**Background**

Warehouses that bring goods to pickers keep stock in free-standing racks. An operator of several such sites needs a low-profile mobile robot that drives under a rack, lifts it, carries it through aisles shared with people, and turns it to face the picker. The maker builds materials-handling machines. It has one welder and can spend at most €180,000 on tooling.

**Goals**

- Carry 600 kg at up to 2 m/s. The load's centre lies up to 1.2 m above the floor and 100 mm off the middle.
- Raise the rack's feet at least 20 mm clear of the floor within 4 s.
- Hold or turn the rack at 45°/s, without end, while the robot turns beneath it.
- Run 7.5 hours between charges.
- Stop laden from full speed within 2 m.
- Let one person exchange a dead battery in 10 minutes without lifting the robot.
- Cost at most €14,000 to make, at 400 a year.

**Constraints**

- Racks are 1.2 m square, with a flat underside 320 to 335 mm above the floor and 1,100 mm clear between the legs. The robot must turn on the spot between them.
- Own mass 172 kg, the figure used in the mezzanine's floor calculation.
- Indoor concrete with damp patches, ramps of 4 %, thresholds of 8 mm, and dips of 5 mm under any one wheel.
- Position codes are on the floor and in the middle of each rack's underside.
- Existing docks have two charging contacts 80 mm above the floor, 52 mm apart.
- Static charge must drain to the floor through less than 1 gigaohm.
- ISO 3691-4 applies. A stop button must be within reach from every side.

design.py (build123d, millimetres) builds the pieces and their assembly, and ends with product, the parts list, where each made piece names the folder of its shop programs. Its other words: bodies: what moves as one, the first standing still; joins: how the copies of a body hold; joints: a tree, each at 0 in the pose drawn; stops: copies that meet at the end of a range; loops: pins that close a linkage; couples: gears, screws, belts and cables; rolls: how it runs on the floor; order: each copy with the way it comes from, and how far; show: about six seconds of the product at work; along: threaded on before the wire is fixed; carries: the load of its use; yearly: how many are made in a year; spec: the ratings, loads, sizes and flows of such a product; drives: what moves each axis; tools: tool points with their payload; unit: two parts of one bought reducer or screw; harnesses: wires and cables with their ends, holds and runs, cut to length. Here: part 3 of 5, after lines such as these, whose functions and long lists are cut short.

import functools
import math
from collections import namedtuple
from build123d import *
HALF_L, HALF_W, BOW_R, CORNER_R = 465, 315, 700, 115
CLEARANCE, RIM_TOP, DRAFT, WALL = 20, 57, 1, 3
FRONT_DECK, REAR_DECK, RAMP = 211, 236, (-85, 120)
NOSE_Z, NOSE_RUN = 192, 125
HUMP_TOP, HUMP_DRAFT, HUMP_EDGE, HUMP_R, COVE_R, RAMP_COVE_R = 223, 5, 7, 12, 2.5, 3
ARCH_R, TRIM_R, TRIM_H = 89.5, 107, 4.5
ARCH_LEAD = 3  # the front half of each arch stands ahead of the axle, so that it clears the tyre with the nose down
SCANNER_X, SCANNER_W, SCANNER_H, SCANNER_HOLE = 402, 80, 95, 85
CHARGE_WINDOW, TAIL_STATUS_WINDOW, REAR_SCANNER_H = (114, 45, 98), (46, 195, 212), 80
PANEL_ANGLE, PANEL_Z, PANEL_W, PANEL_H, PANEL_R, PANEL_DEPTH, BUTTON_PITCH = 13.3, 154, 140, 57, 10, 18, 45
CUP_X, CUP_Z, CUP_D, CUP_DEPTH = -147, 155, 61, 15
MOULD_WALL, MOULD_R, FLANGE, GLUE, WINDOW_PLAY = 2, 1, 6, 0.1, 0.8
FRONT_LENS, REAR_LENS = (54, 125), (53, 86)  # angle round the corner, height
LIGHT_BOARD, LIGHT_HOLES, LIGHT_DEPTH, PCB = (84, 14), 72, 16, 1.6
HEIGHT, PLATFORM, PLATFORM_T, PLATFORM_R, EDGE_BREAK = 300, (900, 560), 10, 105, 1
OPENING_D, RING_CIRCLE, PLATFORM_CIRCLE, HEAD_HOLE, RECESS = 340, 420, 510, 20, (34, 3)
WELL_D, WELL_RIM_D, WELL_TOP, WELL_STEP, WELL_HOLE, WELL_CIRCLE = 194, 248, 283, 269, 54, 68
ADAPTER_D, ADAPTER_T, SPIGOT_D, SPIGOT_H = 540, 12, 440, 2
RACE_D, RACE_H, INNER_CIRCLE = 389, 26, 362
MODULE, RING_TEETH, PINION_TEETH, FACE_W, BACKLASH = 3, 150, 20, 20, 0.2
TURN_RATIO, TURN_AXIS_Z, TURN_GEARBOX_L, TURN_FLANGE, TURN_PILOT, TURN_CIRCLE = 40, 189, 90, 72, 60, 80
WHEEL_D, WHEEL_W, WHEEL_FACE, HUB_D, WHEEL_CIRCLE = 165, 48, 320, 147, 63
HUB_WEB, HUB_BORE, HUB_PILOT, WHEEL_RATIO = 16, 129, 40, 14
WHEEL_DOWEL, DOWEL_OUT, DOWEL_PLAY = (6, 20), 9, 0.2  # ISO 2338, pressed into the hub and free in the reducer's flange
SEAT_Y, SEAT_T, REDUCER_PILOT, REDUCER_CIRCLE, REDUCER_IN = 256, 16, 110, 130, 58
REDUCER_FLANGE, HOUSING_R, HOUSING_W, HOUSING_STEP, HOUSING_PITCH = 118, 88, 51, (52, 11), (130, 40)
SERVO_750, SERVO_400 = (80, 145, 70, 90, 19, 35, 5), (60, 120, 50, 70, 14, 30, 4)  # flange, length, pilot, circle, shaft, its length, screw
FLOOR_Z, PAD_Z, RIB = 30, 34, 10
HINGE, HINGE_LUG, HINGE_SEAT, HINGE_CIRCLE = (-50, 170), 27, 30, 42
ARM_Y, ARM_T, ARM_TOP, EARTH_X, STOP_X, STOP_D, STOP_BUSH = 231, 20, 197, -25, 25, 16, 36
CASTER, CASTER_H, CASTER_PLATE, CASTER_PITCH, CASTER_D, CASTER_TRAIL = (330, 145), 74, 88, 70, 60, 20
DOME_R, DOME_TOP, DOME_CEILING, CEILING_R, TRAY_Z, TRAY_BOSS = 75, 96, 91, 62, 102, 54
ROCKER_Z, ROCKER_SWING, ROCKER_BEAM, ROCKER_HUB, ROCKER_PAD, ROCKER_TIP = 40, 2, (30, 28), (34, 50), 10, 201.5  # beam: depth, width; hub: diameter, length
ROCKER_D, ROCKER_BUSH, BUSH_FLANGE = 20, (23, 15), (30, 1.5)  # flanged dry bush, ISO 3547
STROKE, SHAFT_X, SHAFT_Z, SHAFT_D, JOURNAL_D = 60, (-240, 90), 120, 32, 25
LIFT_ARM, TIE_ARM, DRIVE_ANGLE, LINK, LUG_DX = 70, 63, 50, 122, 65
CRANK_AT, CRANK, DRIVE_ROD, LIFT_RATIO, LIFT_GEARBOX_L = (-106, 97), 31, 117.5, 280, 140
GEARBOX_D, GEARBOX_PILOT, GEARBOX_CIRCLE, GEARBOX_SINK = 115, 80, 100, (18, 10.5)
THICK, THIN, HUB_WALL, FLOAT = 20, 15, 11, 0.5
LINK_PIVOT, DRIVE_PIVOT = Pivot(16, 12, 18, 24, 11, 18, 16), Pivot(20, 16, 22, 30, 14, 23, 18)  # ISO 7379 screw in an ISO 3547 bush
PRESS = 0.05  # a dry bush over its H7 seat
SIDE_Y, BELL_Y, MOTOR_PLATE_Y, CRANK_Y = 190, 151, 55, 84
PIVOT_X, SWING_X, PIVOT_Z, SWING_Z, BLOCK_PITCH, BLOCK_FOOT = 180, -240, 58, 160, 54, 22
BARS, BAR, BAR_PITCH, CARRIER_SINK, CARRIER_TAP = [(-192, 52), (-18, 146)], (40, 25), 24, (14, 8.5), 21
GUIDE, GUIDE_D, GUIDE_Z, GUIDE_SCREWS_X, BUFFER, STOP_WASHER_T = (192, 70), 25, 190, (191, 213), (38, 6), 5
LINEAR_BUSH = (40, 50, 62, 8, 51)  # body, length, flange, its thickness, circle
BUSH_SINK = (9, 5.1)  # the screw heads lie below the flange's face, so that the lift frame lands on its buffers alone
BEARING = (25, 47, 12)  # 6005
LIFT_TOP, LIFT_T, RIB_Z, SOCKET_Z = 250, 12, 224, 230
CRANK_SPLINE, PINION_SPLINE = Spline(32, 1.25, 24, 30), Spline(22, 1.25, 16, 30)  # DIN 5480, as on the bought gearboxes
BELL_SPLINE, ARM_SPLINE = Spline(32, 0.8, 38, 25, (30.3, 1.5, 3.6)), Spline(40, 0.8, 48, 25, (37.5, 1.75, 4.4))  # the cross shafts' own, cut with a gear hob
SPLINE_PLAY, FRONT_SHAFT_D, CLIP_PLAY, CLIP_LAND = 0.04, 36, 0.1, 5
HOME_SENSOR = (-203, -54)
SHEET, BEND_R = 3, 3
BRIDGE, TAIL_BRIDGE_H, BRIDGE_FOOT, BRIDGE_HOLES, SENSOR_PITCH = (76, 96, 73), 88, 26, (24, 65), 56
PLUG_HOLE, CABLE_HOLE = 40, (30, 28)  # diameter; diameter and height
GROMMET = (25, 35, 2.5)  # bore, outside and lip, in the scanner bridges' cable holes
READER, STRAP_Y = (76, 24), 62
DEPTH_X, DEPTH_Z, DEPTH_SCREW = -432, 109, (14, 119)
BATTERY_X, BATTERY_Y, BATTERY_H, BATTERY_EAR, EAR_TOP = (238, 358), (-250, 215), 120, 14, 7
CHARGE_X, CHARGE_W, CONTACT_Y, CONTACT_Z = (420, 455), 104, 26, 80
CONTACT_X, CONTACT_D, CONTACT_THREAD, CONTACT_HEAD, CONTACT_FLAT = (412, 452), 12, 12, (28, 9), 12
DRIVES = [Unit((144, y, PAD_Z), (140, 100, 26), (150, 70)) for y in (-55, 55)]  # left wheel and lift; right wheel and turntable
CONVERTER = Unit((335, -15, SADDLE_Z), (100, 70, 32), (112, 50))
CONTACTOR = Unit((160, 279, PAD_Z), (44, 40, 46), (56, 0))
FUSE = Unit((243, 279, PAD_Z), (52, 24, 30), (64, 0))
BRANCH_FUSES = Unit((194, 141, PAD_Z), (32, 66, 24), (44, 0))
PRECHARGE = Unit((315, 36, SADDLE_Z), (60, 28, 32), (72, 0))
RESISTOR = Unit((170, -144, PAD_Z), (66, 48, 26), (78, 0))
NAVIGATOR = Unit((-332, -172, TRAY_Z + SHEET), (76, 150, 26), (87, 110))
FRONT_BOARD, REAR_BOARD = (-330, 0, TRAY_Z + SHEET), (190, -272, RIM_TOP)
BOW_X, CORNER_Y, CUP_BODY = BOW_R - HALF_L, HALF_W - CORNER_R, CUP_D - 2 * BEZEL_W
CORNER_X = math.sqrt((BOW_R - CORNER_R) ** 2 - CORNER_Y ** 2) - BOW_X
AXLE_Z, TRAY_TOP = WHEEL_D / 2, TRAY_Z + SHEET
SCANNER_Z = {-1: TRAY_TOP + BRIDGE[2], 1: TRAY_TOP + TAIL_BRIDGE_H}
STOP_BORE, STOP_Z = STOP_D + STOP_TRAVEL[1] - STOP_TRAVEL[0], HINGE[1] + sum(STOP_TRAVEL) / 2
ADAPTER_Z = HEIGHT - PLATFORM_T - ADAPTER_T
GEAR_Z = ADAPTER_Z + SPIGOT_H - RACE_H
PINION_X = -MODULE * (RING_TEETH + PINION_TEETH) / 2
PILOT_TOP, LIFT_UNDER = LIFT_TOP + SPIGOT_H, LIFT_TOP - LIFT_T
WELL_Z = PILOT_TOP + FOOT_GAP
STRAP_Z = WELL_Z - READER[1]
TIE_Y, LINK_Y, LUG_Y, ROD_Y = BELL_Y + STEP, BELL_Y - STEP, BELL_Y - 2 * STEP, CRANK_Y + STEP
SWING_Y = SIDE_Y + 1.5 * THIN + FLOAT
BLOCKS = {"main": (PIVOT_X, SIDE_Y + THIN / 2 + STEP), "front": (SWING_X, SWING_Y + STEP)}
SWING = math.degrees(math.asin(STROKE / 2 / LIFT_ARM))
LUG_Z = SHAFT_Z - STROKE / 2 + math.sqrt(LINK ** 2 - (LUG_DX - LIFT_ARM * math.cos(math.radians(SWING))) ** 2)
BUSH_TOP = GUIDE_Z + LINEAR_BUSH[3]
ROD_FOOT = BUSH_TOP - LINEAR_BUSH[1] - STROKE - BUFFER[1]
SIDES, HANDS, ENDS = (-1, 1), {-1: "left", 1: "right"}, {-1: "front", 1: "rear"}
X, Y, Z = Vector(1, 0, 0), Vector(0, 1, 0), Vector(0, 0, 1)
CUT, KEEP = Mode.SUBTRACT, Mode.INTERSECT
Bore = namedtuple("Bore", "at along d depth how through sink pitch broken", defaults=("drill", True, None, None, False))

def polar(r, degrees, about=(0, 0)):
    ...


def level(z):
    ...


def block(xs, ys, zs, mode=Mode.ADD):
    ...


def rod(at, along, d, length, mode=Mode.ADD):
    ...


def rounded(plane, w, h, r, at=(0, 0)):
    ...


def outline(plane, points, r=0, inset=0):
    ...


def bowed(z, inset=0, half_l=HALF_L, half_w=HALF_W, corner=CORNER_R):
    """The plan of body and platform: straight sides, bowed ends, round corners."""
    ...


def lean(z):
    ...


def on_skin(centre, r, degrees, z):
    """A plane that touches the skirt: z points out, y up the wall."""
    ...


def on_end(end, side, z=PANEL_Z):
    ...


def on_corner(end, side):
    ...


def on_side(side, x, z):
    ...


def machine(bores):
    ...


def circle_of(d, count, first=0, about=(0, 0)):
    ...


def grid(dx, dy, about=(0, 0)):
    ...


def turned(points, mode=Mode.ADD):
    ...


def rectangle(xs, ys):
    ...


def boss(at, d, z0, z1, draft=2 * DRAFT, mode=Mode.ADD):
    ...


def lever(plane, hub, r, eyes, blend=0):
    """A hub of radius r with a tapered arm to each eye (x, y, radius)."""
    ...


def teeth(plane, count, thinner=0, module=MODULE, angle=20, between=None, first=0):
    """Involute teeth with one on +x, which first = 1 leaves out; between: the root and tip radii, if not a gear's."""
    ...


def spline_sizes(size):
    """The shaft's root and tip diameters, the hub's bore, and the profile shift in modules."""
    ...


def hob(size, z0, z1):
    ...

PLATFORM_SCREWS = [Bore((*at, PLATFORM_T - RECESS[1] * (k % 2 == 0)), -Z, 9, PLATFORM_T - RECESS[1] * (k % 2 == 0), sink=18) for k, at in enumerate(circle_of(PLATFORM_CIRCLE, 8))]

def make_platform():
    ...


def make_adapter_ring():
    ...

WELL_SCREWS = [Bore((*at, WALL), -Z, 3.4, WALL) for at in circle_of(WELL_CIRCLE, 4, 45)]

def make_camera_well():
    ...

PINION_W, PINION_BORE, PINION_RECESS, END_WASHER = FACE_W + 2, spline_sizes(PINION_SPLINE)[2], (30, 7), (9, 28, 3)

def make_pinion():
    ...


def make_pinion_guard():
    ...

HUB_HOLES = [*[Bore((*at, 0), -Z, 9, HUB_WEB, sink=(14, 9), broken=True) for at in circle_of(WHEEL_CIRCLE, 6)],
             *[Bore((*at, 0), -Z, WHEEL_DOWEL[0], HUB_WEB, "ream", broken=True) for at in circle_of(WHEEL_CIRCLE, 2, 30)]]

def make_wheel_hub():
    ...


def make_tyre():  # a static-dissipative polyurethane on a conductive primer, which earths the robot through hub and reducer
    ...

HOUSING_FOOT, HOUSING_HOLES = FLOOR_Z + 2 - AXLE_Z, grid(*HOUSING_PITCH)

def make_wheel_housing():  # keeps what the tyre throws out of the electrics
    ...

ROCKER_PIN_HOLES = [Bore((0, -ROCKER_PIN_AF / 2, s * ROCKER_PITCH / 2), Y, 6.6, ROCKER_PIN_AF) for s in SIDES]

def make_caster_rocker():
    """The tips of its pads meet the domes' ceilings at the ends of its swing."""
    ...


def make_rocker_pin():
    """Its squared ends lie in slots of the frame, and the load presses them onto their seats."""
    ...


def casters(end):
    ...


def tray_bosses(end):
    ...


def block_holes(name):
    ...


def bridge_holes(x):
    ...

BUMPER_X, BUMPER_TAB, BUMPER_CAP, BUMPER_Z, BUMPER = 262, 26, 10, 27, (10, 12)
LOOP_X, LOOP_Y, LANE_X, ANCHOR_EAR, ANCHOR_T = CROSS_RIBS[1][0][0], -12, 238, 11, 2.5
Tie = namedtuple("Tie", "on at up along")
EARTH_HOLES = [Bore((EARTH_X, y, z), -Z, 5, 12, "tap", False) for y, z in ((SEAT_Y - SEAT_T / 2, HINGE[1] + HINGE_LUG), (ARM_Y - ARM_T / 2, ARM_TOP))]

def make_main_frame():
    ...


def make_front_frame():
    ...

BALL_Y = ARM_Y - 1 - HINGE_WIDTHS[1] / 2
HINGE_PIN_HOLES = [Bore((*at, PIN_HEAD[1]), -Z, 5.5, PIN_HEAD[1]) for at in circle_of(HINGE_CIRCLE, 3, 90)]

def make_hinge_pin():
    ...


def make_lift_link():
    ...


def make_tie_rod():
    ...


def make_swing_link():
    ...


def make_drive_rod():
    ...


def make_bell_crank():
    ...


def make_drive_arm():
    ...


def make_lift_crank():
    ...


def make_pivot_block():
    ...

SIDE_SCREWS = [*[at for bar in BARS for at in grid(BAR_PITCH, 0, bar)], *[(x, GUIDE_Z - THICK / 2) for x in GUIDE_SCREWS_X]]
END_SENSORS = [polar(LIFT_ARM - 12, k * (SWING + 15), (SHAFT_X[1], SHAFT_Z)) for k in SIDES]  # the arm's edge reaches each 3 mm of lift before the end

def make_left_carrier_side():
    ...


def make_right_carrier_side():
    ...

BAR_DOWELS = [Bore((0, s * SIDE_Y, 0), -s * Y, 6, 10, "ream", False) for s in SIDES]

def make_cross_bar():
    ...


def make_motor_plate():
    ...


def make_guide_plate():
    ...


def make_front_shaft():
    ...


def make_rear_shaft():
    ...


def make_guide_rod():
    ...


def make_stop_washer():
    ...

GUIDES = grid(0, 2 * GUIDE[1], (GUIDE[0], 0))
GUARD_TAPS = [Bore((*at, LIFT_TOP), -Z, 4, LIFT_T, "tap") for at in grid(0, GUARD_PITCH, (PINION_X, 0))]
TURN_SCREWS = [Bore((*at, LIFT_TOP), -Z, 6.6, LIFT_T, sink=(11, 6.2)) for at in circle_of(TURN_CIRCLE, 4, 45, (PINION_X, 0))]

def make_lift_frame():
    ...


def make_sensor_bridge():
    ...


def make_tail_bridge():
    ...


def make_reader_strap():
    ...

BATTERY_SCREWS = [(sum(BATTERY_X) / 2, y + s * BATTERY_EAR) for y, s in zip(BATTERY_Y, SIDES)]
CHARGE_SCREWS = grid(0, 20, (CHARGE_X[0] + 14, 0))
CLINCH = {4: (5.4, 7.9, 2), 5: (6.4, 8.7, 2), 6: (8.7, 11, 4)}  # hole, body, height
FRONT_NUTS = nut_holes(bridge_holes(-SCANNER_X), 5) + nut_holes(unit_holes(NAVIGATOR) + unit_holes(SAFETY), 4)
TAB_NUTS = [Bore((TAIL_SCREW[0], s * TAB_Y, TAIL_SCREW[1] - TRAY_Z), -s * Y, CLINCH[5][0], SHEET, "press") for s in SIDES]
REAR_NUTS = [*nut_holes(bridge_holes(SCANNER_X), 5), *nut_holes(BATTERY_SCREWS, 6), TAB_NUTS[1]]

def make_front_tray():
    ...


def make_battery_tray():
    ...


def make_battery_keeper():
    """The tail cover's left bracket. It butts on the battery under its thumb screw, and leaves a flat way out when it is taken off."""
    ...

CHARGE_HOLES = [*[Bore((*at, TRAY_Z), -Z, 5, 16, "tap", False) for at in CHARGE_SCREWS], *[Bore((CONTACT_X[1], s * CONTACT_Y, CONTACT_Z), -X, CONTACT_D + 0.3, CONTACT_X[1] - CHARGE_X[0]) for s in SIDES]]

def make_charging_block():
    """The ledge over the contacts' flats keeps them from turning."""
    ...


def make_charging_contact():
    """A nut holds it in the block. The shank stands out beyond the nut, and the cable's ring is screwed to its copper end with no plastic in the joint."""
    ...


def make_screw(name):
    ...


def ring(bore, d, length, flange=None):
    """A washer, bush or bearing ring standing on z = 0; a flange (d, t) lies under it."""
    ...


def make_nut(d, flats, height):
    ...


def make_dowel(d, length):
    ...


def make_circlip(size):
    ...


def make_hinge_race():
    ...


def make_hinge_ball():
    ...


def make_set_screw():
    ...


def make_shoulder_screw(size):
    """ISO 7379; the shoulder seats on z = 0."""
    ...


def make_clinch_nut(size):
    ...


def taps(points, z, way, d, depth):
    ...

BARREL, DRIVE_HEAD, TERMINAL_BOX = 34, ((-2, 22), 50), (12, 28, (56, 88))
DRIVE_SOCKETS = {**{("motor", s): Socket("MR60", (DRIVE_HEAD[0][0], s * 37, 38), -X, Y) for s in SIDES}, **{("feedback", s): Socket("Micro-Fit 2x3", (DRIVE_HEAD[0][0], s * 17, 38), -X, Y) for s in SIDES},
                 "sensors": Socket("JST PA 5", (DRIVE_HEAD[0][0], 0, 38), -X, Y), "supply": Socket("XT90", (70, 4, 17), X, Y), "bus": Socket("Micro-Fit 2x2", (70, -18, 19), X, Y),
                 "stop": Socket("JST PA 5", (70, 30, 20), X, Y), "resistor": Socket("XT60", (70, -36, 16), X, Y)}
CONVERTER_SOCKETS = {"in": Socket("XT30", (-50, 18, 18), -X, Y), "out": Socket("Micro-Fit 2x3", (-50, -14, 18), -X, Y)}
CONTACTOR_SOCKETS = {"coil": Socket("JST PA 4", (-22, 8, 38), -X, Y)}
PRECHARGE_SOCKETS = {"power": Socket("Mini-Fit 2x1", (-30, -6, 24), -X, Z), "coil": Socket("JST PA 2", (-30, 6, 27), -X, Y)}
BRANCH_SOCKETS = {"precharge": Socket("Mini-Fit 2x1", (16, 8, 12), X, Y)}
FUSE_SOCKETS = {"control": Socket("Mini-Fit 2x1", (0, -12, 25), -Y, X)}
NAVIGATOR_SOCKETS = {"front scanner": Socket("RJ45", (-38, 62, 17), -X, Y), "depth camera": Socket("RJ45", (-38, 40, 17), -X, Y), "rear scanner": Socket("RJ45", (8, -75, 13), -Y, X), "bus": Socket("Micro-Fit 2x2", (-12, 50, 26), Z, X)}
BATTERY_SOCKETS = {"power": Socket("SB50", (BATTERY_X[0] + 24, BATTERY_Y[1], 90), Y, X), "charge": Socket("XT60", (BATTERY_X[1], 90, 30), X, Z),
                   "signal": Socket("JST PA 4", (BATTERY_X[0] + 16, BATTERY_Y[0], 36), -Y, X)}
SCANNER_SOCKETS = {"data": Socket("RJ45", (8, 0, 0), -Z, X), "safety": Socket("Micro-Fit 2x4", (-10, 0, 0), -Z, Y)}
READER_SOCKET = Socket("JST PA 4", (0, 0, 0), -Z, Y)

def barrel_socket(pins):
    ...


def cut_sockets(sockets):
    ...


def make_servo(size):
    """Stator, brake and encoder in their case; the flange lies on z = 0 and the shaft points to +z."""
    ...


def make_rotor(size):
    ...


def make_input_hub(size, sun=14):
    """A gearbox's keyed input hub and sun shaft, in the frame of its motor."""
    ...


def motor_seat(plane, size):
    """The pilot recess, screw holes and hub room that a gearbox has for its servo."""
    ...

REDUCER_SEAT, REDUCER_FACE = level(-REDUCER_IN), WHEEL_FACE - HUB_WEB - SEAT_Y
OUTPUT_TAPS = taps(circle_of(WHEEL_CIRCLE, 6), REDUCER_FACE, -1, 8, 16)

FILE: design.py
def make_reducer_case():
    with BuildPart() as p:
        extrude(rounded(Plane.XY, REDUCER_FLANGE, REDUCER_FLANGE, 13), 12)
        extrude(rounded(REDUCER_SEAT, SERVO_750[0], SERVO_750[0], 8), 20)
        pilot = REDUCER_PILOT / 2 - 0.03
        turned([(0, 20 - REDUCER_IN), (45, 20 - REDUCER_IN), (45, -SEAT_T), (pilot - 1, -SEAT_T), (pilot, 1 - SEAT_T), (pilot, 6), (54, 6), (54, 39), (51, 42), (0, 42)])
        rod((0, 0, 26), Z, 80.1, 20, CUT)
        rod(REDUCER_SEAT.origin, Z, 20.1, REDUCER_IN + 30, CUT)
        motor_seat(REDUCER_SEAT, SERVO_750)
        machine([Bore((*at, 12), -Z, 9, 12, sink=(14, 6)) for at in circle_of(REDUCER_CIRCLE, 4, 45)])
    return p.part


def make_reducer_output():
    with BuildPart() as p:
        turned([(0, 26.1), (40, 26.1), (40, REDUCER_FACE), (HUB_PILOT / 2 - 0.02, REDUCER_FACE), (HUB_PILOT / 2 - 0.02, REDUCER_FACE + 3.5), (HUB_PILOT / 2 - 0.5, REDUCER_FACE + 4), (0, REDUCER_FACE + 4)])
        rod((0, 0, 26), Z, 20.1, 3.1, CUT)
        machine(OUTPUT_TAPS + taps(circle_of(WHEEL_CIRCLE, 2, 30), REDUCER_FACE, -1, WHEEL_DOWEL[0] + DOWEL_PLAY, DOWEL_OUT + 1))
    return p.part


LIFT_SEAT, LIFT_TAPS = level(-LIFT_GEARBOX_L), taps(circle_of(GEARBOX_CIRCLE, 4, 45), 0, -1, 10, 18)


def make_lift_gearbox():
    pilot, r, back = GEARBOX_PILOT / 2 - 0.02, GEARBOX_D / 2, 24 - LIFT_GEARBOX_L
    with BuildPart() as p:
        turned([(0, THIN), (pilot - 1, THIN), (pilot, THIN - 1), (pilot, 0), (r, 0), (r, back + 10), (r - 14, back), (0, back)])
        extrude(rounded(LIFT_SEAT, SERVO_400[0] + 2, SERVO_400[0] + 2, 6), 24)
        rod((0, 0, THIN), -Z, 40.06, THIN + 14, CUT)
        rod((0, 0, -12), -Z, 66, LIFT_GEARBOX_L - 53, CUT)
        motor_seat(LIFT_SEAT, SERVO_400)
        machine(LIFT_TAPS)
    return p.part


def make_lift_output():
    seat = CRANK_Y - THICK / 2 - MOTOR_PLATE_Y
    with BuildPart() as p:
        rod((0, 0, -12.5), -Z, 65, LIFT_GEARBOX_L - 54)
        rod(LIFT_SEAT.origin, Z, 20.1, 44.1, CUT)
        r, end = spline_sizes(CRANK_SPLINE)[1] / 2, seat + THICK - 0.5
        turned([(0, -13), (20, -13), (20, seat), (r, seat), (r, end), (0, end)])
        hob(CRANK_SPLINE, seat, end)
    return p.part


TURN_SEAT, TURN_TAPS = Plane((TURN_GEARBOX_L, 0, TURN_AXIS_Z - LIFT_UNDER), Y, -X), taps(circle_of(TURN_CIRCLE, 4, 45), 0, -1, 6, 13)


def make_turn_gearbox():
    with BuildPart() as p:
        extrude(rounded(Plane.XY, TURN_FLANGE, TURN_FLANGE, 5), TURN_SEAT.origin.Z - TURN_FLANGE / 2)
        rod((0, 0, 0), Z, TURN_PILOT - 0.04, 5)
        rod(TURN_SEAT.origin, -X, 66, TURN_GEARBOX_L - 18)
        extrude(rounded(TURN_SEAT, 62, 62, 5), 18)
        rod((0, 0, 5), -Z, 30.06, 40, CUT)
        rod((0, 0, TURN_SEAT.origin.Z - 19), Z, 49, 39, CUT)
        rod(TURN_SEAT.origin, -X, 20.1, TURN_GEARBOX_L, CUT)
        motor_seat(TURN_SEAT, SERVO_400)
        machine(TURN_TAPS)
    return p.part


PINION_Z = GEAR_Z - 1
TURN_SHAFT_END = PINION_Z + PINION_W - PINION_RECESS[1] - 0.5 - LIFT_UNDER
TURN_OUTPUT_TAP = taps([(0, 0)], TURN_SHAFT_END, -1, 8, 19)


def make_turn_output():
    with BuildPart() as p:
        rod((0, 0, TURN_SEAT.origin.Z - 18.5), Z, 48, 38)
        rod((0, 0, PINION_Z - LIFT_UNDER), -Z, 30, 50)
        rod((0, 0, 0), Z, spline_sizes(PINION_SPLINE)[1], TURN_SHAFT_END)
        hob(PINION_SPLINE, PINION_Z - LIFT_UNDER, TURN_SHAFT_END)
        machine(TURN_OUTPUT_TAP)
    return p.part


RING_TAPS = taps(circle_of(RING_CIRCLE, 8), RACE_H, -1, 8, 18)


def make_inner_race():
    r, row = RACE_D / 2 - 0.5, GEAR_Z - LIFT_TOP + RACE_H / 2 - 2
    with BuildPart() as p:
        turned([(OPENING_D / 2, 0.5), (OPENING_D / 2 + 0.5, 0), (r, 0), (r, row - 5), (r + 5, row), (r, row + 5), (r, RACE_H), (OPENING_D / 2, RACE_H)])
        machine([Bore((*at, RACE_H), -Z, 6.6, RACE_H, sink=(11, 7)) for at in circle_of(INNER_CIRCLE, 12, 15)])
    return p.part


def make_geared_race():
    r, row = RACE_D / 2, RACE_H / 2 - 2
    with BuildPart() as p:
        extrude(teeth(Plane.XY, RING_TEETH), FACE_W, Z)
        turned([(0, FACE_W), (SPIGOT_D / 2 - 0.05, FACE_W), (SPIGOT_D / 2 - 0.05, RACE_H - 0.5), (SPIGOT_D / 2 - 0.5, RACE_H), (0, RACE_H)])
        turned([(0, 0), (r, 0), (r, row - 4.56), (r + 4.56, row), (r, row + 4.56), (r, RACE_H), (0, RACE_H)], CUT)
        machine(RING_TAPS + taps([HOME_SENSOR], 0, 1, 14, 4))  # the shallow hole is the home mark
    return p.part


def make_linear_bush():
    d, length, flange_d, flange_t, circle = LINEAR_BUSH
    with BuildPart() as p:
        add(ring(GUIDE_D + 0.06, d - 0.02, length - flange_t, (flange_d, flange_t)))
        machine([Bore((*at, -flange_t), Z, 5.5, flange_t, sink=BUSH_SINK) for at in circle_of(circle, 4, 45)])
    return p.part


def make_caster_plate():
    with BuildPart() as p:
        extrude(rounded(level(CASTER_H), CASTER_PLATE, CASTER_PLATE, 9), -6)
        turned([(0, CASTER_H - 6), (12, CASTER_H - 6), (12, CASTER_H - 8), (22, CASTER_H - 8), (22, CASTER_H - 10), (0, CASTER_H - 10)])
        machine([Bore((*at, CASTER_H), -Z, 9, 6) for at in grid(CASTER_PITCH, CASTER_PITCH)])
    return p.part


def make_caster_fork():
    with BuildPart() as p:
        extrude(lever(Plane.XZ, (2, CASTER_H - 24), 17, [(CASTER_TRAIL, CASTER_D / 2, 13)]), 6.5, both=True)
        rod((0, 0, CASTER_H - 6.1), -Z, 66, 6.5)
        turned([(0, CASTER_H), (12.05, CASTER_H), (12.05, CASTER_H - 7.95), (22.05, CASTER_H - 7.95), (22.05, CASTER_H - 10.05), (0, CASTER_H - 10.05)], CUT)
        rod((CASTER_TRAIL, -10, CASTER_D / 2), Y, 12.06, 20, CUT)
    return p.part


def make_caster_wheels():
    half = [(0, 25), (9, 25), (9, 23), (21, 23), (22, 27), (CASTER_D / 2 - 2, 27), (CASTER_D / 2, 25), (CASTER_D / 2, 9), (CASTER_D / 2 - 2, 7.5), (9, 7.5), (9, 6.7), (6, 6.7)]
    with BuildPart() as p:
        turned(half + [(r, -z) for r, z in half[::-1]])
    return p.part


def make_bumper():
    proud, high = BUMPER
    foot = BUMPER_Z - high / 2
    with BuildPart() as p:
        extrude(bowed(foot, -proud), high)
        fillet(p.edges().filter_by(Plane.XY), 5)
        block((BUMPER_X, HALF_L + 20), (-HALF_L, HALF_L), (0, RIM_TOP), KEEP)
        for s in SIDES:
            tab = [(BUMPER_X + 1, HALF_W - 1), (BUMPER_X + 1, HALF_W + 7), (BUMPER_X - 7, HALF_W + 3), (BUMPER_X - BUMPER_TAB + 6, HALF_W + 3), (BUMPER_X - BUMPER_TAB, HALF_W + 1), (BUMPER_X - BUMPER_TAB, HALF_W - 1)]
            extrude(outline(level(foot), [(x, s * y) for x, y in tab]), high - 1)
            extrude(rounded(Plane.YZ.offset(BUMPER_X), 2 * proud + 0.4, high + 1.6, 4, (s * HALF_W, BUMPER_Z)), BUMPER_CAP)
            rod((BUMPER_X - BUMPER_TAB / 2, s * (HALF_W + 5), BUMPER_Z - 1), -s * Y, 4.5, 10, CUT)
        loft([bowed(z, lean(z)) for z in (CLEARANCE, RIM_TOP)], mode=CUT)
    return p.part


SENSOR_TAPS = taps(grid(SENSOR_PITCH, SENSOR_PITCH), 0, 1, 5, 10)
READER_TAPS = taps(circle_of(WELL_CIRCLE, 4, 45), READER[1], -1, 3, 7)


FRONT_OPTICS = [(35, 36), (34, 40), (20, 42), (19, 50), (17, 51), (17, 57), (20, 60), (33, 79), (37, 81), (38, 87), (36, 92), (28, 93), (27, SCANNER_H)]
REAR_OPTICS = [(35, 42), (34, 44), (25, 45), (34, 72), (37, 73), (37, 78), (35, REAR_SCANNER_H)]  # a low type, with its whole window between the tail deck and the platform


def make_scanner(optics):
    """It looks toward -x: base with status display, optical window, cap and rear post."""
    base, top = optics[0][1], optics[-1][1]
    with BuildPart() as p:
        extrude(rounded(Plane.XY, SCANNER_W, SCANNER_W, 10), base)
        fillet(p.edges().group_by(Axis.Z)[-1], 3)
        turned([(0, base), *optics, (0, top)])
        extrude(rounded(level(base), 22, 34, 5, (28, 0)), top - base - 4)
        block((-SCANNER_W / 2, 1 - SCANNER_W / 2), (-18, 18), (5, 20), CUT)
        machine(SENSOR_TAPS)
        cut_sockets(SCANNER_SOCKETS.values())
    return p.part


def make_reader():
    side, high = READER
    with BuildPart() as p:
        extrude(rounded(Plane.XY, side, side, 8), high)
        turned([(0, high), (26, high), (26, high + 3), (13, high + 3), (12, high + 6), (9, high + 6), (8, high + 4), (0, high + 5)])
        for at in circle_of(40, 6, 15):
            boss(at, 7, high + 3, high + 5.5, 30)
        machine(SENSOR_TAPS + READER_TAPS)
        cut_sockets([READER_SOCKET])
    return p.part


DEPTH_TAPS = taps(grid(2 * DEPTH_SCREW[0], 0, (0, DEPTH_SCREW[1] - DEPTH_Z)), 0, 1, 4, 8)


def make_depth_camera():
    with BuildPart() as p:
        extrude(rounded(Plane.XY, 44, 30, 5), 14)
        extrude(rounded(level(14), 40, 27, 7), 6)
        for x, d in ((-9, 9), (3, 5), (11, 5)):
            rod((x, 0, 20), -Z, d, 1.5, CUT)
        machine(DEPTH_TAPS)
    return p.part


def barrel(pins):
    """The M22 x 1 barrel and contact block of a panel unit; the panel's face is z = 0."""
    rod((0, 0, 0), -Z, 22, 14)
    rod((0, 0, 0), -Z, 20, BARREL)
    cut_sockets([barrel_socket(pins)])


def make_stop_switch():
    with BuildPart() as p:
        barrel(4)
        turned([(0, 0), (23, 0), (23, 1.5), (13, 2), (12, 7), (6, 7), (6, 1), (0, 1)])
    return p.part


def make_stop_cap():
    with BuildPart() as p:
        turned([(0, 5), (6, 5), (6, 11), (15.5, 11), (15.5, 21), (0, 22)])
        fillet(p.edges().filter_by(GeomType.CIRCLE).sort_by(Axis.Z)[-1], 3)
    return p.part


def make_button(handle=False):
    with BuildPart() as p:
        barrel(2)
        turned([(0, 0), (12.5, 0), (12.5, 1.5), (11, 3), (9.5, 3), (9.5, 2), (9, 2), (8.5, 3.5), (0, 4)])
        if handle:
            extrude(rounded(level(3), 6, 18, 2.5), 11)
    return p.part


def make_display():
    with BuildPart() as p:
        barrel(4)
        extrude(rounded(Plane.XY, 128, 47, 6), 12)
        extrude(rounded(level(12), 112, 37, 1), -0.5, mode=CUT)
    return p.part


SENSOR_L = 48


def make_proximity_sensor():
    with BuildPart() as p:
        turned([(0, 0), (5.5, 0), (6, -0.5), (6, 4 - SENSOR_L), (4, -SENSOR_L), (0, -SENSOR_L)])
    return p.part


def make_unit(unit, sockets, fins=0, round_body=False, head=None):
    """An electrical unit on its 3 mm mounting flange."""
    length, width, height = unit.size
    with BuildPart() as p:
        extrude(rounded(Plane.XY, unit.holes[0] + 10, width, 4), 3)
        extrude(rounded(Plane.XY, length, width, width if round_body else 4), height)
        for k in range(fins):
            for s in SIDES:
                block((-length / 2 + 8, length / 2 - 8), (s * width / 2, s * (width / 2 - 3)), (5 + 5 * k, 7.5 + 5 * k), CUT)
        if head:
            extrude(outline(level(height), rectangle(head[0], (-width / 2, width / 2)), 2), head[1] - height)
        machine([Bore((*at, 3), -Z, 4.5, 3) for at in grid(*unit.holes)])
        cut_sockets(sockets.values())
    return p.part


STUD_PITCH = 26
STUDS = {CONTACTOR: grid(STUD_PITCH, 0), FUSE: grid(STUD_PITCH, 0), BRANCH_FUSES: [(0, 22 * k) for k in (-1, 0, 1)]}


def make_studded(unit, sockets):
    with BuildPart() as p:
        add(make_unit(unit, sockets))
        for at in STUDS[unit]:
            rod((*at, unit.size[2]), Z, 11, 3)
            rod((*at, unit.size[2]), Z, 5, 13)
    return p.part


def make_navigator():
    with BuildPart() as p:
        add(make_unit(NAVIGATOR, NAVIGATOR_SOCKETS, 4))
        for x in (-24, 24):  # radio aerials
            rod((x, 9 - NAVIGATOR.size[1] / 2, NAVIGATOR.size[2]), Z, 9, 48)
    return p.part

def make_battery():
    mid = sum(BATTERY_X) / 2
    with BuildPart() as p:
        block(BATTERY_X, BATTERY_Y, (0, BATTERY_H))
        fillet(p.edges().filter_by(Axis.Y), 4)
        for (x, y), s in zip(BATTERY_SCREWS, SIDES):
            block((x - 14, x + 14), (y - s * BATTERY_EAR, y + s * 11), (SHEET * (s < 0), EAR_TOP))
            rod((x, y, 0), Z, 7, EAR_TOP, CUT)
        extrude(rounded(level(BATTERY_H - 30), 100, 60, 14, (mid, BATTERY_Y[0])), 12)  # pull handle
        extrude(rounded(level(BATTERY_H - 30), 84, 22, 6, (mid, BATTERY_Y[0] - 11)), 12, mode=CUT)
        cut_sockets(BATTERY_SOCKETS.values())
    return p.part


def make_thumb_screw():
    with BuildPart() as p:
        turned([(0, -16), (3, -16), (3, 0), (6, 0), (6, 8), (11, 8), (11, 14), (0, 14)])
    return p.part


SADDLE = 6


def make_grommet():
    bore, d, lip = GROMMET
    with BuildPart() as p:
        turned(rectangle((bore / 2, d / 2), (-SHEET / 2 - lip, SHEET / 2 + lip)))
        fillet(p.edges().filter_by(GeomType.CIRCLE), 1.5)
        turned(rectangle((CABLE_HOLE[0] / 2, d), (-SHEET / 2, SHEET / 2)), CUT)
    return p.part


def make_tie_mount():
    with BuildPart() as p:
        extrude(rounded(Plane.XY, 16, 16, 2), 2)
        block((-3, 3), (-6, 6), (2, SADDLE))
        block((-3, 3), (-3, 3), (2, 4), CUT)
    return p.part


def make_cable_anchor():
    with BuildPart() as p:
        extrude(rounded(Plane.XY, 9, ANCHOR_EAR + 13, 2, (0, ANCHOR_EAR / 2 - 1)), ANCHOR_T)
        block((-3, 3), (-6, 6), (ANCHOR_T, SADDLE))
        block((-3, 3), (-3, 3), (ANCHOR_T, 4), CUT)
        rod((0, ANCHOR_EAR, 0), Z, 4.3, ANCHOR_T, CUT)
    return p.part


# ---------------------------------------------------------------- places
def at(point, up=Z, x=None):
    return Location(Plane(point, x or (X if abs(Vector(up).X) < 0.5 else Y), up))


def hung(point, y, degrees=0):
    """The place of a link or shaft whose axis runs across the robot through point (x, z)."""
    c, s = polar(1, degrees)
    return at((point[0], y, point[1]), -Y, (c, 0, s))


def between(a, b, y):
    return hung(a, y, math.degrees(math.atan2(b[1] - a[1], b[0] - a[0])))


def seats(bores, grip=0, place=Location()):
    """Where the heads of the screws in these holes bear, grip ahead of each mouth."""
    return [place * at(Vector(b.at) - b.along * grip, -b.along) for b in bores]


def standing(points, z, up=Z):
    return [at((*p, z), up) for p in points]


SHAFTS = [(x, SHAFT_Z) for x in SHAFT_X]
LIFT_PINS = [polar(LIFT_ARM, -SWING, c) for c in SHAFTS]
LUG_PINS = [(x + LUG_DX, LUG_Z) for x in SHAFT_X]
TIE_PINS = [polar(TIE_ARM, 90 - SWING, c) for c in SHAFTS]
DRIVE_PIN = polar(LIFT_ARM, DRIVE_ANGLE - SWING, SHAFTS[0])
REACH = math.dist(CRANK_AT, DRIVE_PIN)
CRANK_ANGLE = math.degrees(math.atan2(DRIVE_PIN[1] - CRANK_AT[1], DRIVE_PIN[0] - CRANK_AT[0]) - math.acos((CRANK ** 2 + REACH ** 2 - DRIVE_ROD ** 2) / (2 * CRANK * REACH)))
CRANK_PIN = polar(CRANK, CRANK_ANGLE, CRANK_AT)

# Each shoulder screw: its axis (x, z), the y of the eye that turns on it, the way its head points, the body it is screwed into, and the eye's body and copy.
Pin = namedtuple("Pin", "at y way fast body eye")
PINS = [*[Pin(LIFT_PINS[k], s * LINK_Y, -s, f"{ENDS[e]} shaft", f"{ENDS[e]} {HANDS[s]} link", f"Lift link-{2 * k + i + 1}") for k, e in enumerate(SIDES) for i, s in enumerate(SIDES)],
        *[Pin(LUG_PINS[k], s * LINK_Y, s, "lift frame", f"{ENDS[e]} {HANDS[s]} link", f"Lift link-{2 * k + i + 1}") for k, e in enumerate(SIDES) for i, s in enumerate(SIDES)],
        *[Pin(TIE_PINS[k], s * TIE_Y, s, f"{ENDS[e]} shaft", f"{HANDS[s]} tie rod", f"Tie rod-{i + 1}") for k, e in enumerate(SIDES) for i, s in enumerate(SIDES)],
        *[Pin((SWING_X, z), s * SWING_Y, k * s, fast, f"{HANDS[s]} swing link", f"Swing link-{i + 1}") for z, k, fast in ((SWING_Z, 1, "carrier"), (PIVOT_Z, -1, "front frame")) for i, s in enumerate(SIDES)],
        *[Pin((PIVOT_X, PIVOT_Z), s * (SIDE_Y + THIN / 2), -s, "main frame", "carrier", f"{HANDS[s].title()} carrier side-1") for s in SIDES]]
DRIVE_PINS = [Pin(CRANK_PIN, ROD_Y, 1, "lift crank", "drive rod", "Drive rod-1"), Pin(DRIVE_PIN, ROD_Y, 1, "front shaft", "drive rod", "Drive rod-1")]


def pin_seats(pins):
    return [at((q.at[0], q.y - q.way * (THIN / 2 + FLOAT), q.at[1]), q.way * Y) for q in pins]


def bush_seats(pins):
    return [at((q.at[0], q.y - THIN / 2, q.at[1]), Y) for q in pins]


def nut_seats(size):
    return [at(Vector(b.at) + b.along * SHEET + Z * TRAY_Z, b.along) for b in FRONT_NUTS + REAR_NUTS + TAB_NUTS[:1] if b.d == CLINCH[size][0]]


CASTERS = casters(-1) + casters(1)
ROCKERS = [at((e * CASTER[0], 0, ROCKER_Z), X) for e in SIDES]
REDUCERS = [at((0, s * SEAT_Y, AXLE_Z), s * Y) for s in SIDES]
WHEELS = [at((0, s * WHEEL_FACE, AXLE_Z), s * Y) for s in SIDES]
LIFT_GEARBOX = at((CRANK_AT[0], MOTOR_PLATE_Y, CRANK_AT[1]), Y)
TURN_GEARBOX = at((PINION_X, 0, LIFT_UNDER))
HOUSINGS = [at((0, s * SEAT_Y, AXLE_Z), s * Y, -s * X) for s in SIDES]
SERVOS = [r * Location(REDUCER_SEAT) for r in REDUCERS]
LIFT_SERVO = LIFT_GEARBOX * Location(LIFT_SEAT) * Rot(0, 0, -90)
TURN_SERVO = TURN_GEARBOX * Location(TURN_SEAT)
MESH = Rot(0, 0, 180 / PINION_TEETH)
HINGE_PINS = [at((HINGE[0], s * SEAT_Y, HINGE[1]), s * Y, -s * X) for s in SIDES]
HUBS = [hung(c, s * BELL_Y, -SWING) for c in SHAFTS for s in SIDES] + [hung(SHAFTS[0], CRANK_Y, -SWING)]
CROSS_BARS = [at((x, 0, z)) for x, z in BARS]
LIFT_CRANK = hung(CRANK_AT, CRANK_Y, CRANK_ANGLE)
BEARINGS = [at((x, s * SIDE_Y, SHAFT_Z), s * Y) for x in SHAFT_X for s in SIDES]
SCANNERS = [at((e * SCANNER_X, 0, SCANNER_Z[e]), Z, -e * X) for e in SIDES]
READERS = [at((0, 0, PAD_Z + BRIDGE[2] - SHEET), -Z), at((0, 0, STRAP_Z))]
DEPTH_CAMERA = at((DEPTH_X, 0, DEPTH_Z), -X, -Y)
BRIDGES = [(-SCANNER_X, TRAY_TOP), (SCANNER_X, TRAY_TOP), (0, PAD_Z)]
BOARDS = [at(FRONT_BOARD, Z, Y), at(REAR_BOARD)]
LENSES = [Location(on_corner(e, s)) for e in SIDES for s in SIDES]
LIGHTS = [place * Pos(0, 0, -LIGHT_DEPTH - PCB) * Rot(0, 0, 90 * (k < 2)) for k, place in enumerate(LENSES)]
CUPS = [Location(on_side(s, CUP_X, CUP_Z)) for s in SIDES]
SENSOR_GAP = 2
SENSORS = [at((x, -BELL_Y - THICK / 2 - SENSOR_GAP, z), Y) for x, z in END_SENSORS] + [at((*HOME_SENSOR, GEAR_Z - SENSOR_GAP))]


def beside_hub(hub):
    return [hub * at((0, 0, s * (THICK + CLIP_PLAY) / 2), s * Z) for s in SIDES[::-1]]


def on_contacts(x):
    return [at((x, s * CONTACT_Y, CONTACT_Z), -X) for s in SIDES]


def trim_place(side, hand):
    """A front trim is swung about its upper end onto the front half of the arch."""
    lead = ARCH_LEAD * (side == hand)
    return Location(on_side(side, -lead, AXLE_Z).offset(GLUE / 2)) * Rot(0, 0, side * math.degrees(lead / TRIM_R))


def in_panel(end, side, k):
    """The place of a unit in a button panel; k counts from the middle hole outward."""
    return Location(on_end(end, side)) * Pos(end * side * k * BUTTON_PITCH, 0, -PANEL_DEPTH)


STOPS = [in_panel(-1, -1, 0), *[cup * Pos(0, 0, -CUP_DEPTH) for cup in CUPS], in_panel(1, 1, 0)]
WHITE_BUTTONS = [in_panel(-1, -1, -1), in_panel(1, 1, -1)]
DARK_BUTTONS = [in_panel(-1, -1, 1), in_panel(-1, 1, 1), in_panel(-1, 1, -1), in_panel(1, 1, 1)]
SELECTOR, DISPLAY = in_panel(-1, 1, 0) * Rot(0, 0, 20), in_panel(1, -1, 0)


def under_nose(x, y):
    """The point of the sloping nose's underside at x, y, and the way it faces."""
    out, fall = Vector(x - BOW_X, y, 0), (FRONT_DECK - NOSE_Z) / NOSE_RUN
    return (x, y, NOSE_Z - WALL + (BOW_R - lean(NOSE_Z) - out.length) * fall), -(Z + out.normalized() * fall).normalized()


def inside(plane, pad=0.05):
    return tuple(plane.offset(-WALL - pad).origin), -plane.z_dir, plane.x_dir


# Tie mounts are stuck to smooth faces.
TIES = {
    "cross bar": Tie("Cross bar-2", (BARS[1][0], -62, BARS[1][1] + BAR[1] / 2), Z, Vector(0.8, 0.6, 0)), "navigator": Tie("Navigation controller-1", (-308, -170, TRAY_TOP + NAVIGATOR.size[2]), Z, Y),
    "tray": Tie("Battery tray-1", (372, 150, TRAY_TOP), Z, Y), "tray wing": Tie("Battery tray-1", (282, 262, TRAY_TOP), Z, X),
    **{f"{HANDS[s]} scanner": Tie("Battery tray-1", (398, s * 90, TRAY_TOP), Z, Y) for s in SIDES},
    "middle hump": Tie("Front cover-1", (-340, 0, HUMP_TOP - WALL), -Z, Y),
    **{f"{HANDS[s]} {name}": Tie("Front cover-1", *place) for s in SIDES for name, place in (
        ("deck", ((-215, s * 255, FRONT_DECK - WALL), -Z, X)), ("nose", (*under_nose(-335, s * 205), Vector(s * 205, 335 + BOW_X, 0).normalized())), ("hump", ((-340, s * 85, HUMP_TOP - WALL), -Z, Y)))},
    **{f"{HANDS[s]} {name}": Tie("Tail cover-1", *place) for s in SIDES for name, place in (
        ("corner", inside(on_skin((CORNER_X, s * CORNER_Y), CORNER_R, s * REAR_LENS[0], 165), 0.3)), ("panel", inside(on_end(1, s, 198))), ("tail", inside(on_skin((-BOW_X, 0), BOW_R, s * 3, 150))))},
    "tail side": Tie("Tail cover-1", *inside(on_side(-1, 275, 160))),
}

if __name__ == "__main__":
    m4x10, m5x10, m5x16, m8x20, m8x25 = (make_screw("ISO4762 " + size) for size in ("M4x10", "M5x10", "M5x16", "M8x20", "M8x25"))

    def each(places, piece):
        return [place * piece for place in places]

    assembly = Compound(children=[
        Location() * make_main_frame(),  # Main frame-1
        Location() * make_front_frame(),  # Front frame-1
        *each(HINGE_PINS, make_hinge_pin()),  # Hinge pin
        *each([q for pin in HINGE_PINS for q in seats(HINGE_PIN_HOLES, 0, pin)], m5x16),  # Hinge screw
        *each([at((HINGE[0], s * BALL_Y, HINGE[1]), Y) for s in SIDES], make_hinge_race()),  # Hinge bearing race
        *each([at((HINGE[0], s * BALL_Y, HINGE[1]), Y) for s in SIDES], make_hinge_ball()),  # Hinge bearing ball
        *each([at((STOP_X, s * SEAT_Y, HINGE[1]), -s * Y) for s in SIDES], make_dowel(STOP_D, 45)),  # Stop pin
        *each([at((STOP_X, s * (ARM_Y - 1), STOP_Z), -s * Y) for s in SIDES], ring(STOP_BORE, STOP_BUSH + 0.6, 18)),  # Stop bush
        *each(seats(EARTH_HOLES), m5x10),  # Earth screw
        *each(ROCKERS, make_caster_rocker()),  # Caster rocker
        *each([r * at((0, 0, s * ROCKER_HUB[1] / 2), -s * Z) for r in ROCKERS for s in SIDES], ring(ROCKER_D, ROCKER_BUSH[0] + PRESS, ROCKER_BUSH[1], BUSH_FLANGE)),  # Rocker bush
        *each(ROCKERS, make_rocker_pin()),  # Rocker pin
        *each([q for r in ROCKERS for q in seats(ROCKER_PIN_HOLES, 0, r)], make_screw("ISO4762 M6x30")),  # Rocker screw
        *each(standing(CASTERS, 0), make_caster_plate()),  # Caster plate
        *each(standing(CASTERS, 0), make_caster_fork()),  # Caster fork
        *each([at((x + CASTER_TRAIL, y, CASTER_D / 2), Y) for x, y in CASTERS], make_caster_wheels()),  # Caster wheel
        *each(standing([q for c in CASTERS for q in grid(CASTER_PITCH, CASTER_PITCH, c)], CASTER_H - 6, -Z), make_screw("ISO4762 M8x16")),  # Caster screw
        *each(REDUCERS, make_reducer_case()),  # Wheel reducer
        *each(REDUCERS, make_reducer_output()),  # Wheel reducer output
        *each(SERVOS, make_input_hub(SERVO_750, REDUCER_IN - 6)),  # Wheel reducer input
        *each([r * q for r in REDUCERS for q in standing(circle_of(REDUCER_CIRCLE, 4, 45), 6)], m8x20),  # Reducer screw
        *each(SERVOS, make_servo(SERVO_750)),  # Servo motor
        *each(SERVOS, make_rotor(SERVO_750)),  # Servo rotor
        *each([m * q for m in SERVOS for q in standing(circle_of(SERVO_750[3], 4, 45), -8, -Z)], m5x16),  # Motor screw
        *each(HOUSINGS, make_wheel_housing()),  # Wheel housing
        *each([h * q for h in HOUSINGS for q in standing(HOUSING_HOLES, MOULD_WALL)], m4x10),  # Housing screw
        *each(WHEELS, make_wheel_hub()),  # Wheel hub
        *each(WHEELS, make_tyre()),  # Tyre
        *each([q for w in WHEELS for q in seats(HUB_HOLES[:6], -9, w)], m8x20),  # Wheel screw
        *each([q for w in WHEELS for q in seats(HUB_HOLES[6:], -HUB_WEB - DOWEL_OUT, w)], make_dowel(*WHEEL_DOWEL)),  # Wheel dowel
        *each([hung((x, PIVOT_Z), s * y) for x, y in BLOCKS.values() for s in SIDES], make_pivot_block()),  # Pivot block
        *each(standing(block_holes("main") + block_holes("front"), PAD_Z + BLOCK_FOOT), make_screw("ISO4762 M8x35")),  # Block screw
        hung((0, 0), -SIDE_Y - THIN / 2) * make_left_carrier_side(),  # Left carrier side-1
        hung((0, 0), SIDE_Y + THIN / 2) * make_right_carrier_side(),  # Right carrier side-1
        *each(CROSS_BARS, make_cross_bar()),  # Cross bar
        *each([q for bar in CROSS_BARS for q in seats(BAR_DOWELS, -10, bar)], make_dowel(6, 20)),  # Bar dowel
        hung((0, 0), MOTOR_PLATE_Y + THIN / 2) * make_motor_plate(),  # Motor plate-1
        at((0, 0, GUIDE_Z - THICK / 2)) * make_guide_plate(),  # Guide plate-1
        *each([at((x, s * (SIDE_Y + THIN - CARRIER_SINK[1]), z), s * Y) for s in SIDES for x, z in SIDE_SCREWS], m8x25),  # Carrier screw
        *each(BEARINGS, ring(32, BEARING[1], BEARING[2])),  # Bearing outer ring
        *each(BEARINGS, ring(BEARING[0], 32, BEARING[2])),  # Bearing inner ring
        hung(SHAFTS[0], 0, -SWING) * make_front_shaft(),  # Front shaft-1
        hung(SHAFTS[1], 0, -SWING) * make_rear_shaft(),  # Rear shaft-1
        *each(HUBS[:4], make_bell_crank()),  # Bell crank
        HUBS[4] * make_drive_arm(),  # Drive arm-1
        LIFT_CRANK * make_lift_crank(),  # Lift crank-1
        *each([q for hub in HUBS[:4] for q in beside_hub(hub)], make_circlip(BELL_SPLINE)),  # Crank circlip
        *each(beside_hub(HUBS[4]), make_circlip(ARM_SPLINE)),  # Arm circlip
        LIFT_CRANK * at((-spline_sizes(CRANK_SPLINE)[1] / 2 - 10, 0, 0), -X) * make_set_screw(),  # Set screw-1
        *each([between(a, b, s * LINK_Y) for a, b in zip(LIFT_PINS, LUG_PINS) for s in SIDES], make_lift_link()),  # Lift link
        *each([between(*TIE_PINS, s * TIE_Y) for s in SIDES], make_tie_rod()),  # Tie rod
        *each([hung((SWING_X, PIVOT_Z), s * SWING_Y, 90) for s in SIDES], make_swing_link()),  # Swing link
        between(CRANK_PIN, DRIVE_PIN, ROD_Y) * make_drive_rod(),  # Drive rod-1
        *each(pin_seats(PINS), make_shoulder_screw(LINK_PIVOT)),  # Link pin
        *each(bush_seats(PINS), ring(LINK_PIVOT.d, LINK_PIVOT.bush + PRESS, THIN)),  # Link bush
        *each(pin_seats(DRIVE_PINS), make_shoulder_screw(DRIVE_PIVOT)),  # Drive pin
        *each(bush_seats(DRIVE_PINS), ring(DRIVE_PIVOT.d, DRIVE_PIVOT.bush + PRESS, THIN)),  # Drive bush
        LIFT_GEARBOX * make_lift_gearbox(),  # Lift gearbox-1
        LIFT_GEARBOX * Rot(0, 0, -CRANK_ANGLE) * make_lift_output(),  # Lift gearbox output-1
        LIFT_SERVO * make_input_hub(SERVO_400),  # Lift gearbox input-1
        *each(seats(LIFT_TAPS, THIN - GEARBOX_SINK[1], LIFT_GEARBOX), make_screw("ISO4762 M10x20")),  # Lift gearbox screw
        LIFT_SERVO * make_servo(SERVO_400),  # Lift motor-1
        LIFT_SERVO * make_rotor(SERVO_400),  # Lift rotor-1
        *each([LIFT_SERVO * q for q in standing(circle_of(SERVO_400[3], 4, 45), -8, -Z)], make_screw("ISO4762 M4x16")),  # Lift motor screw
        *each(standing(GUIDES, GUIDE_Z, -Z), make_linear_bush()),  # Linear bush
        *each(standing([q for g in GUIDES for q in circle_of(LINEAR_BUSH[4], 4, 45, g)], BUSH_TOP - BUSH_SINK[1]), m5x16),  # Bush screw
        *each(standing(GUIDES, ROD_FOOT), make_guide_rod()),  # Guide rod
        *each(standing(GUIDES, BUSH_TOP) + standing(GUIDES, ROD_FOOT), ring(GUIDE_D - 0.6, *BUFFER)),  # Lift buffer
        *each(standing(GUIDES, ROD_FOOT - STOP_WASHER_T), make_stop_washer()),  # Stop washer
        *each(standing(GUIDES, ROD_FOOT - STOP_WASHER_T, -Z), make_screw("ISO7380 M10x20")),  # Stop screw
        *each(standing(GUIDES, LIFT_TOP - 11), make_screw("ISO4762 M10x25")),  # Guide screw
        Location() * make_lift_frame(),  # Lift frame-1
        TURN_GEARBOX * make_turn_gearbox(),  # Turntable gearbox-1
        TURN_GEARBOX * MESH * make_turn_output(),  # Turntable gearbox output-1
        TURN_SERVO * make_input_hub(SERVO_400, 35.5),  # Turntable gearbox input-1
        *each(seats(TURN_SCREWS, -TURN_SCREWS[0].sink[1]), make_screw("ISO4762 M6x16")),  # Turntable gearbox screw
        TURN_SERVO * make_servo(SERVO_400),  # Turntable motor-1
        TURN_SERVO * make_rotor(SERVO_400),  # Turntable rotor-1
        *each([TURN_SERVO * q for q in standing(circle_of(SERVO_400[3], 4, 45), -8, -Z)], make_screw("ISO4762 M4x16")),  # Turntable motor screw
        at((PINION_X, 0, PINION_Z)) * MESH * make_pinion(),  # Pinion-1
        at((PINION_X, 0, LIFT_UNDER + TURN_SHAFT_END + 0.5)) * ring(*END_WASHER),  # End washer-1
        at((PINION_X, 0, LIFT_UNDER + TURN_SHAFT_END + 0.5 + END_WASHER[2])) * make_screw("ISO7380 M8x16"),  # End screw-1
        at((PINION_X, 0, LIFT_TOP)) * make_pinion_guard(),  # Pinion guard-1
        *each(seats(GUARD_TAPS, MOULD_WALL), m4x10),  # Guard screw
        at((0, 0, LIFT_TOP)) * make_inner_race(),  # Slewing ring inner race-1
        at((0, 0, GEAR_Z)) * make_geared_race(),  # Slewing ring geared race-1
        *each(standing(circle_of(INNER_CIRCLE, 12, 15), LIFT_TOP + RACE_H - 7), make_screw("ISO4762 M6x30")),  # Race screw
        at((0, 0, ADAPTER_Z)) * make_adapter_ring(),  # Adapter ring-1
        *each(standing(circle_of(RING_CIRCLE, 8), HEIGHT - PLATFORM_T), m8x25),  # Adapter screw
        at((0, 0, HEIGHT - PLATFORM_T)) * make_platform(),  # Platform-1
        *each(seats(PLATFORM_SCREWS[1::2], -0.04, at((0, 0, HEIGHT - PLATFORM_T))), make_screw("ISO10642 M8x20")),  # Platform screw
        *each(seats(PLATFORM_SCREWS[::2], -0.04, at((0, 0, HEIGHT - PLATFORM_T))), make_screw("ISO10642 M8x16")),  # Recessed screw
        at((0, 0, WELL_Z)) * make_camera_well(),  # Camera well-1
        *each(seats(WELL_SCREWS, 0, at((0, 0, WELL_Z))), make_screw("ISO7380 M3x8")),  # Well screw
        at((0, 0, STRAP_Z - SHEET)) * make_reader_strap(),  # Reader strap-1
        *each(READERS, make_reader()),  # Code reader
        SCANNERS[0] * make_scanner(FRONT_OPTICS),  # Laser scanner-1
        SCANNERS[1] * make_scanner(REAR_OPTICS),  # Rear laser scanner-1
        *each([at((x, 0, z)) for x, z in BRIDGES[::2]], make_sensor_bridge()),  # Sensor bridge
        at((SCANNER_X, 0, TRAY_TOP)) * make_tail_bridge(),  # Tail bridge-1
        *each([at((x, s * (BRIDGE[1] - SHEET) / 2, z + CABLE_HOLE[1]), Y) for x, z in BRIDGES[:2] for s in SIDES], make_grommet()),  # Grommet
        *each([q for place in SCANNERS + READERS for q in seats(SENSOR_TAPS, SHEET, place)], m5x10),  # Sensor screw
        *each([q for x, z in BRIDGES for q in standing(bridge_holes(x), z + SHEET)] + standing(grid(0, 2 * STRAP_Y), STRAP_Z - SHEET, -Z), m5x10),  # Bracket screw
        DEPTH_CAMERA * make_depth_camera(),  # Depth camera-1
        *each(SENSORS, make_proximity_sensor()),  # Proximity sensor
        *each([at((x, -SIDE_Y, z), Y) for x, z in END_SENSORS] + [at((*HOME_SENSOR, LIFT_UNDER), -Z)], make_nut(12, 17, 4)),  # Sensor nut
        at((0, 0, TRAY_Z)) * make_front_tray(),  # Front tray-1
        at((0, 0, TRAY_Z)) * make_battery_tray(),  # Battery tray-1
        *each(standing(tray_bosses(-1) + tray_bosses(1), TRAY_TOP - 0.02), make_screw("ISO10642 M4x12")),  # Tray screw
        *each(nut_seats(4), make_clinch_nut(4)),  # Unit nut
        *each(nut_seats(5), make_clinch_nut(5)),  # Bracket nut
        *each(nut_seats(6), make_clinch_nut(6)),  # Battery nut
        at((0, 0, TRAY_TOP)) * make_battery(),  # Battery-1
        at((0, 0, TRAY_TOP)) * make_battery_keeper(),  # Battery keeper-1
        *each(standing(BATTERY_SCREWS, TRAY_TOP + EAR_TOP), make_thumb_screw()),  # Thumb screw
        Location() * make_charging_block(),  # Charging block-1
        *each(seats(CHARGE_HOLES[2:]), make_charging_contact()),  # Charging contact
        *each(on_contacts(CHARGE_X[0]), make_nut(CONTACT_D, 19, 6)),  # Contact nut
        *each(on_contacts(CONTACT_X[0]), ring(6.4, 14, 1.5)),  # Contact washer
        *each(on_contacts(CONTACT_X[0] - 1.5), make_screw("ISO7380 M6x12")),  # Contact screw
        *each(standing(CHARGE_SCREWS, TRAY_TOP), m5x16),  # Charging block screw
        *each([at(u.at) for u in DRIVES], make_unit(DRIVES[0], DRIVE_SOCKETS, 4, head=DRIVE_HEAD)),  # Servo drive
        at(CONVERTER.at) * make_unit(CONVERTER, CONVERTER_SOCKETS, 5),  # Converter-1

        at(CONTACTOR.at) * make_studded(CONTACTOR, CONTACTOR_SOCKETS),  # Contactor-1
        at(FUSE.at) * make_studded(FUSE, FUSE_SOCKETS),  # Fuse block-1
        at(BRANCH_FUSES.at) * make_studded(BRANCH_FUSES, BRANCH_SOCKETS),  # Branch fuse block-1
        at(PRECHARGE.at) * make_unit(PRECHARGE, PRECHARGE_SOCKETS),  # Precharge relay-1
        at(RESISTOR.at) * make_unit(RESISTOR, {}, 4),  # Brake resistor-1
        at(NAVIGATOR.at) * make_navigator(),  # Navigation controller-1
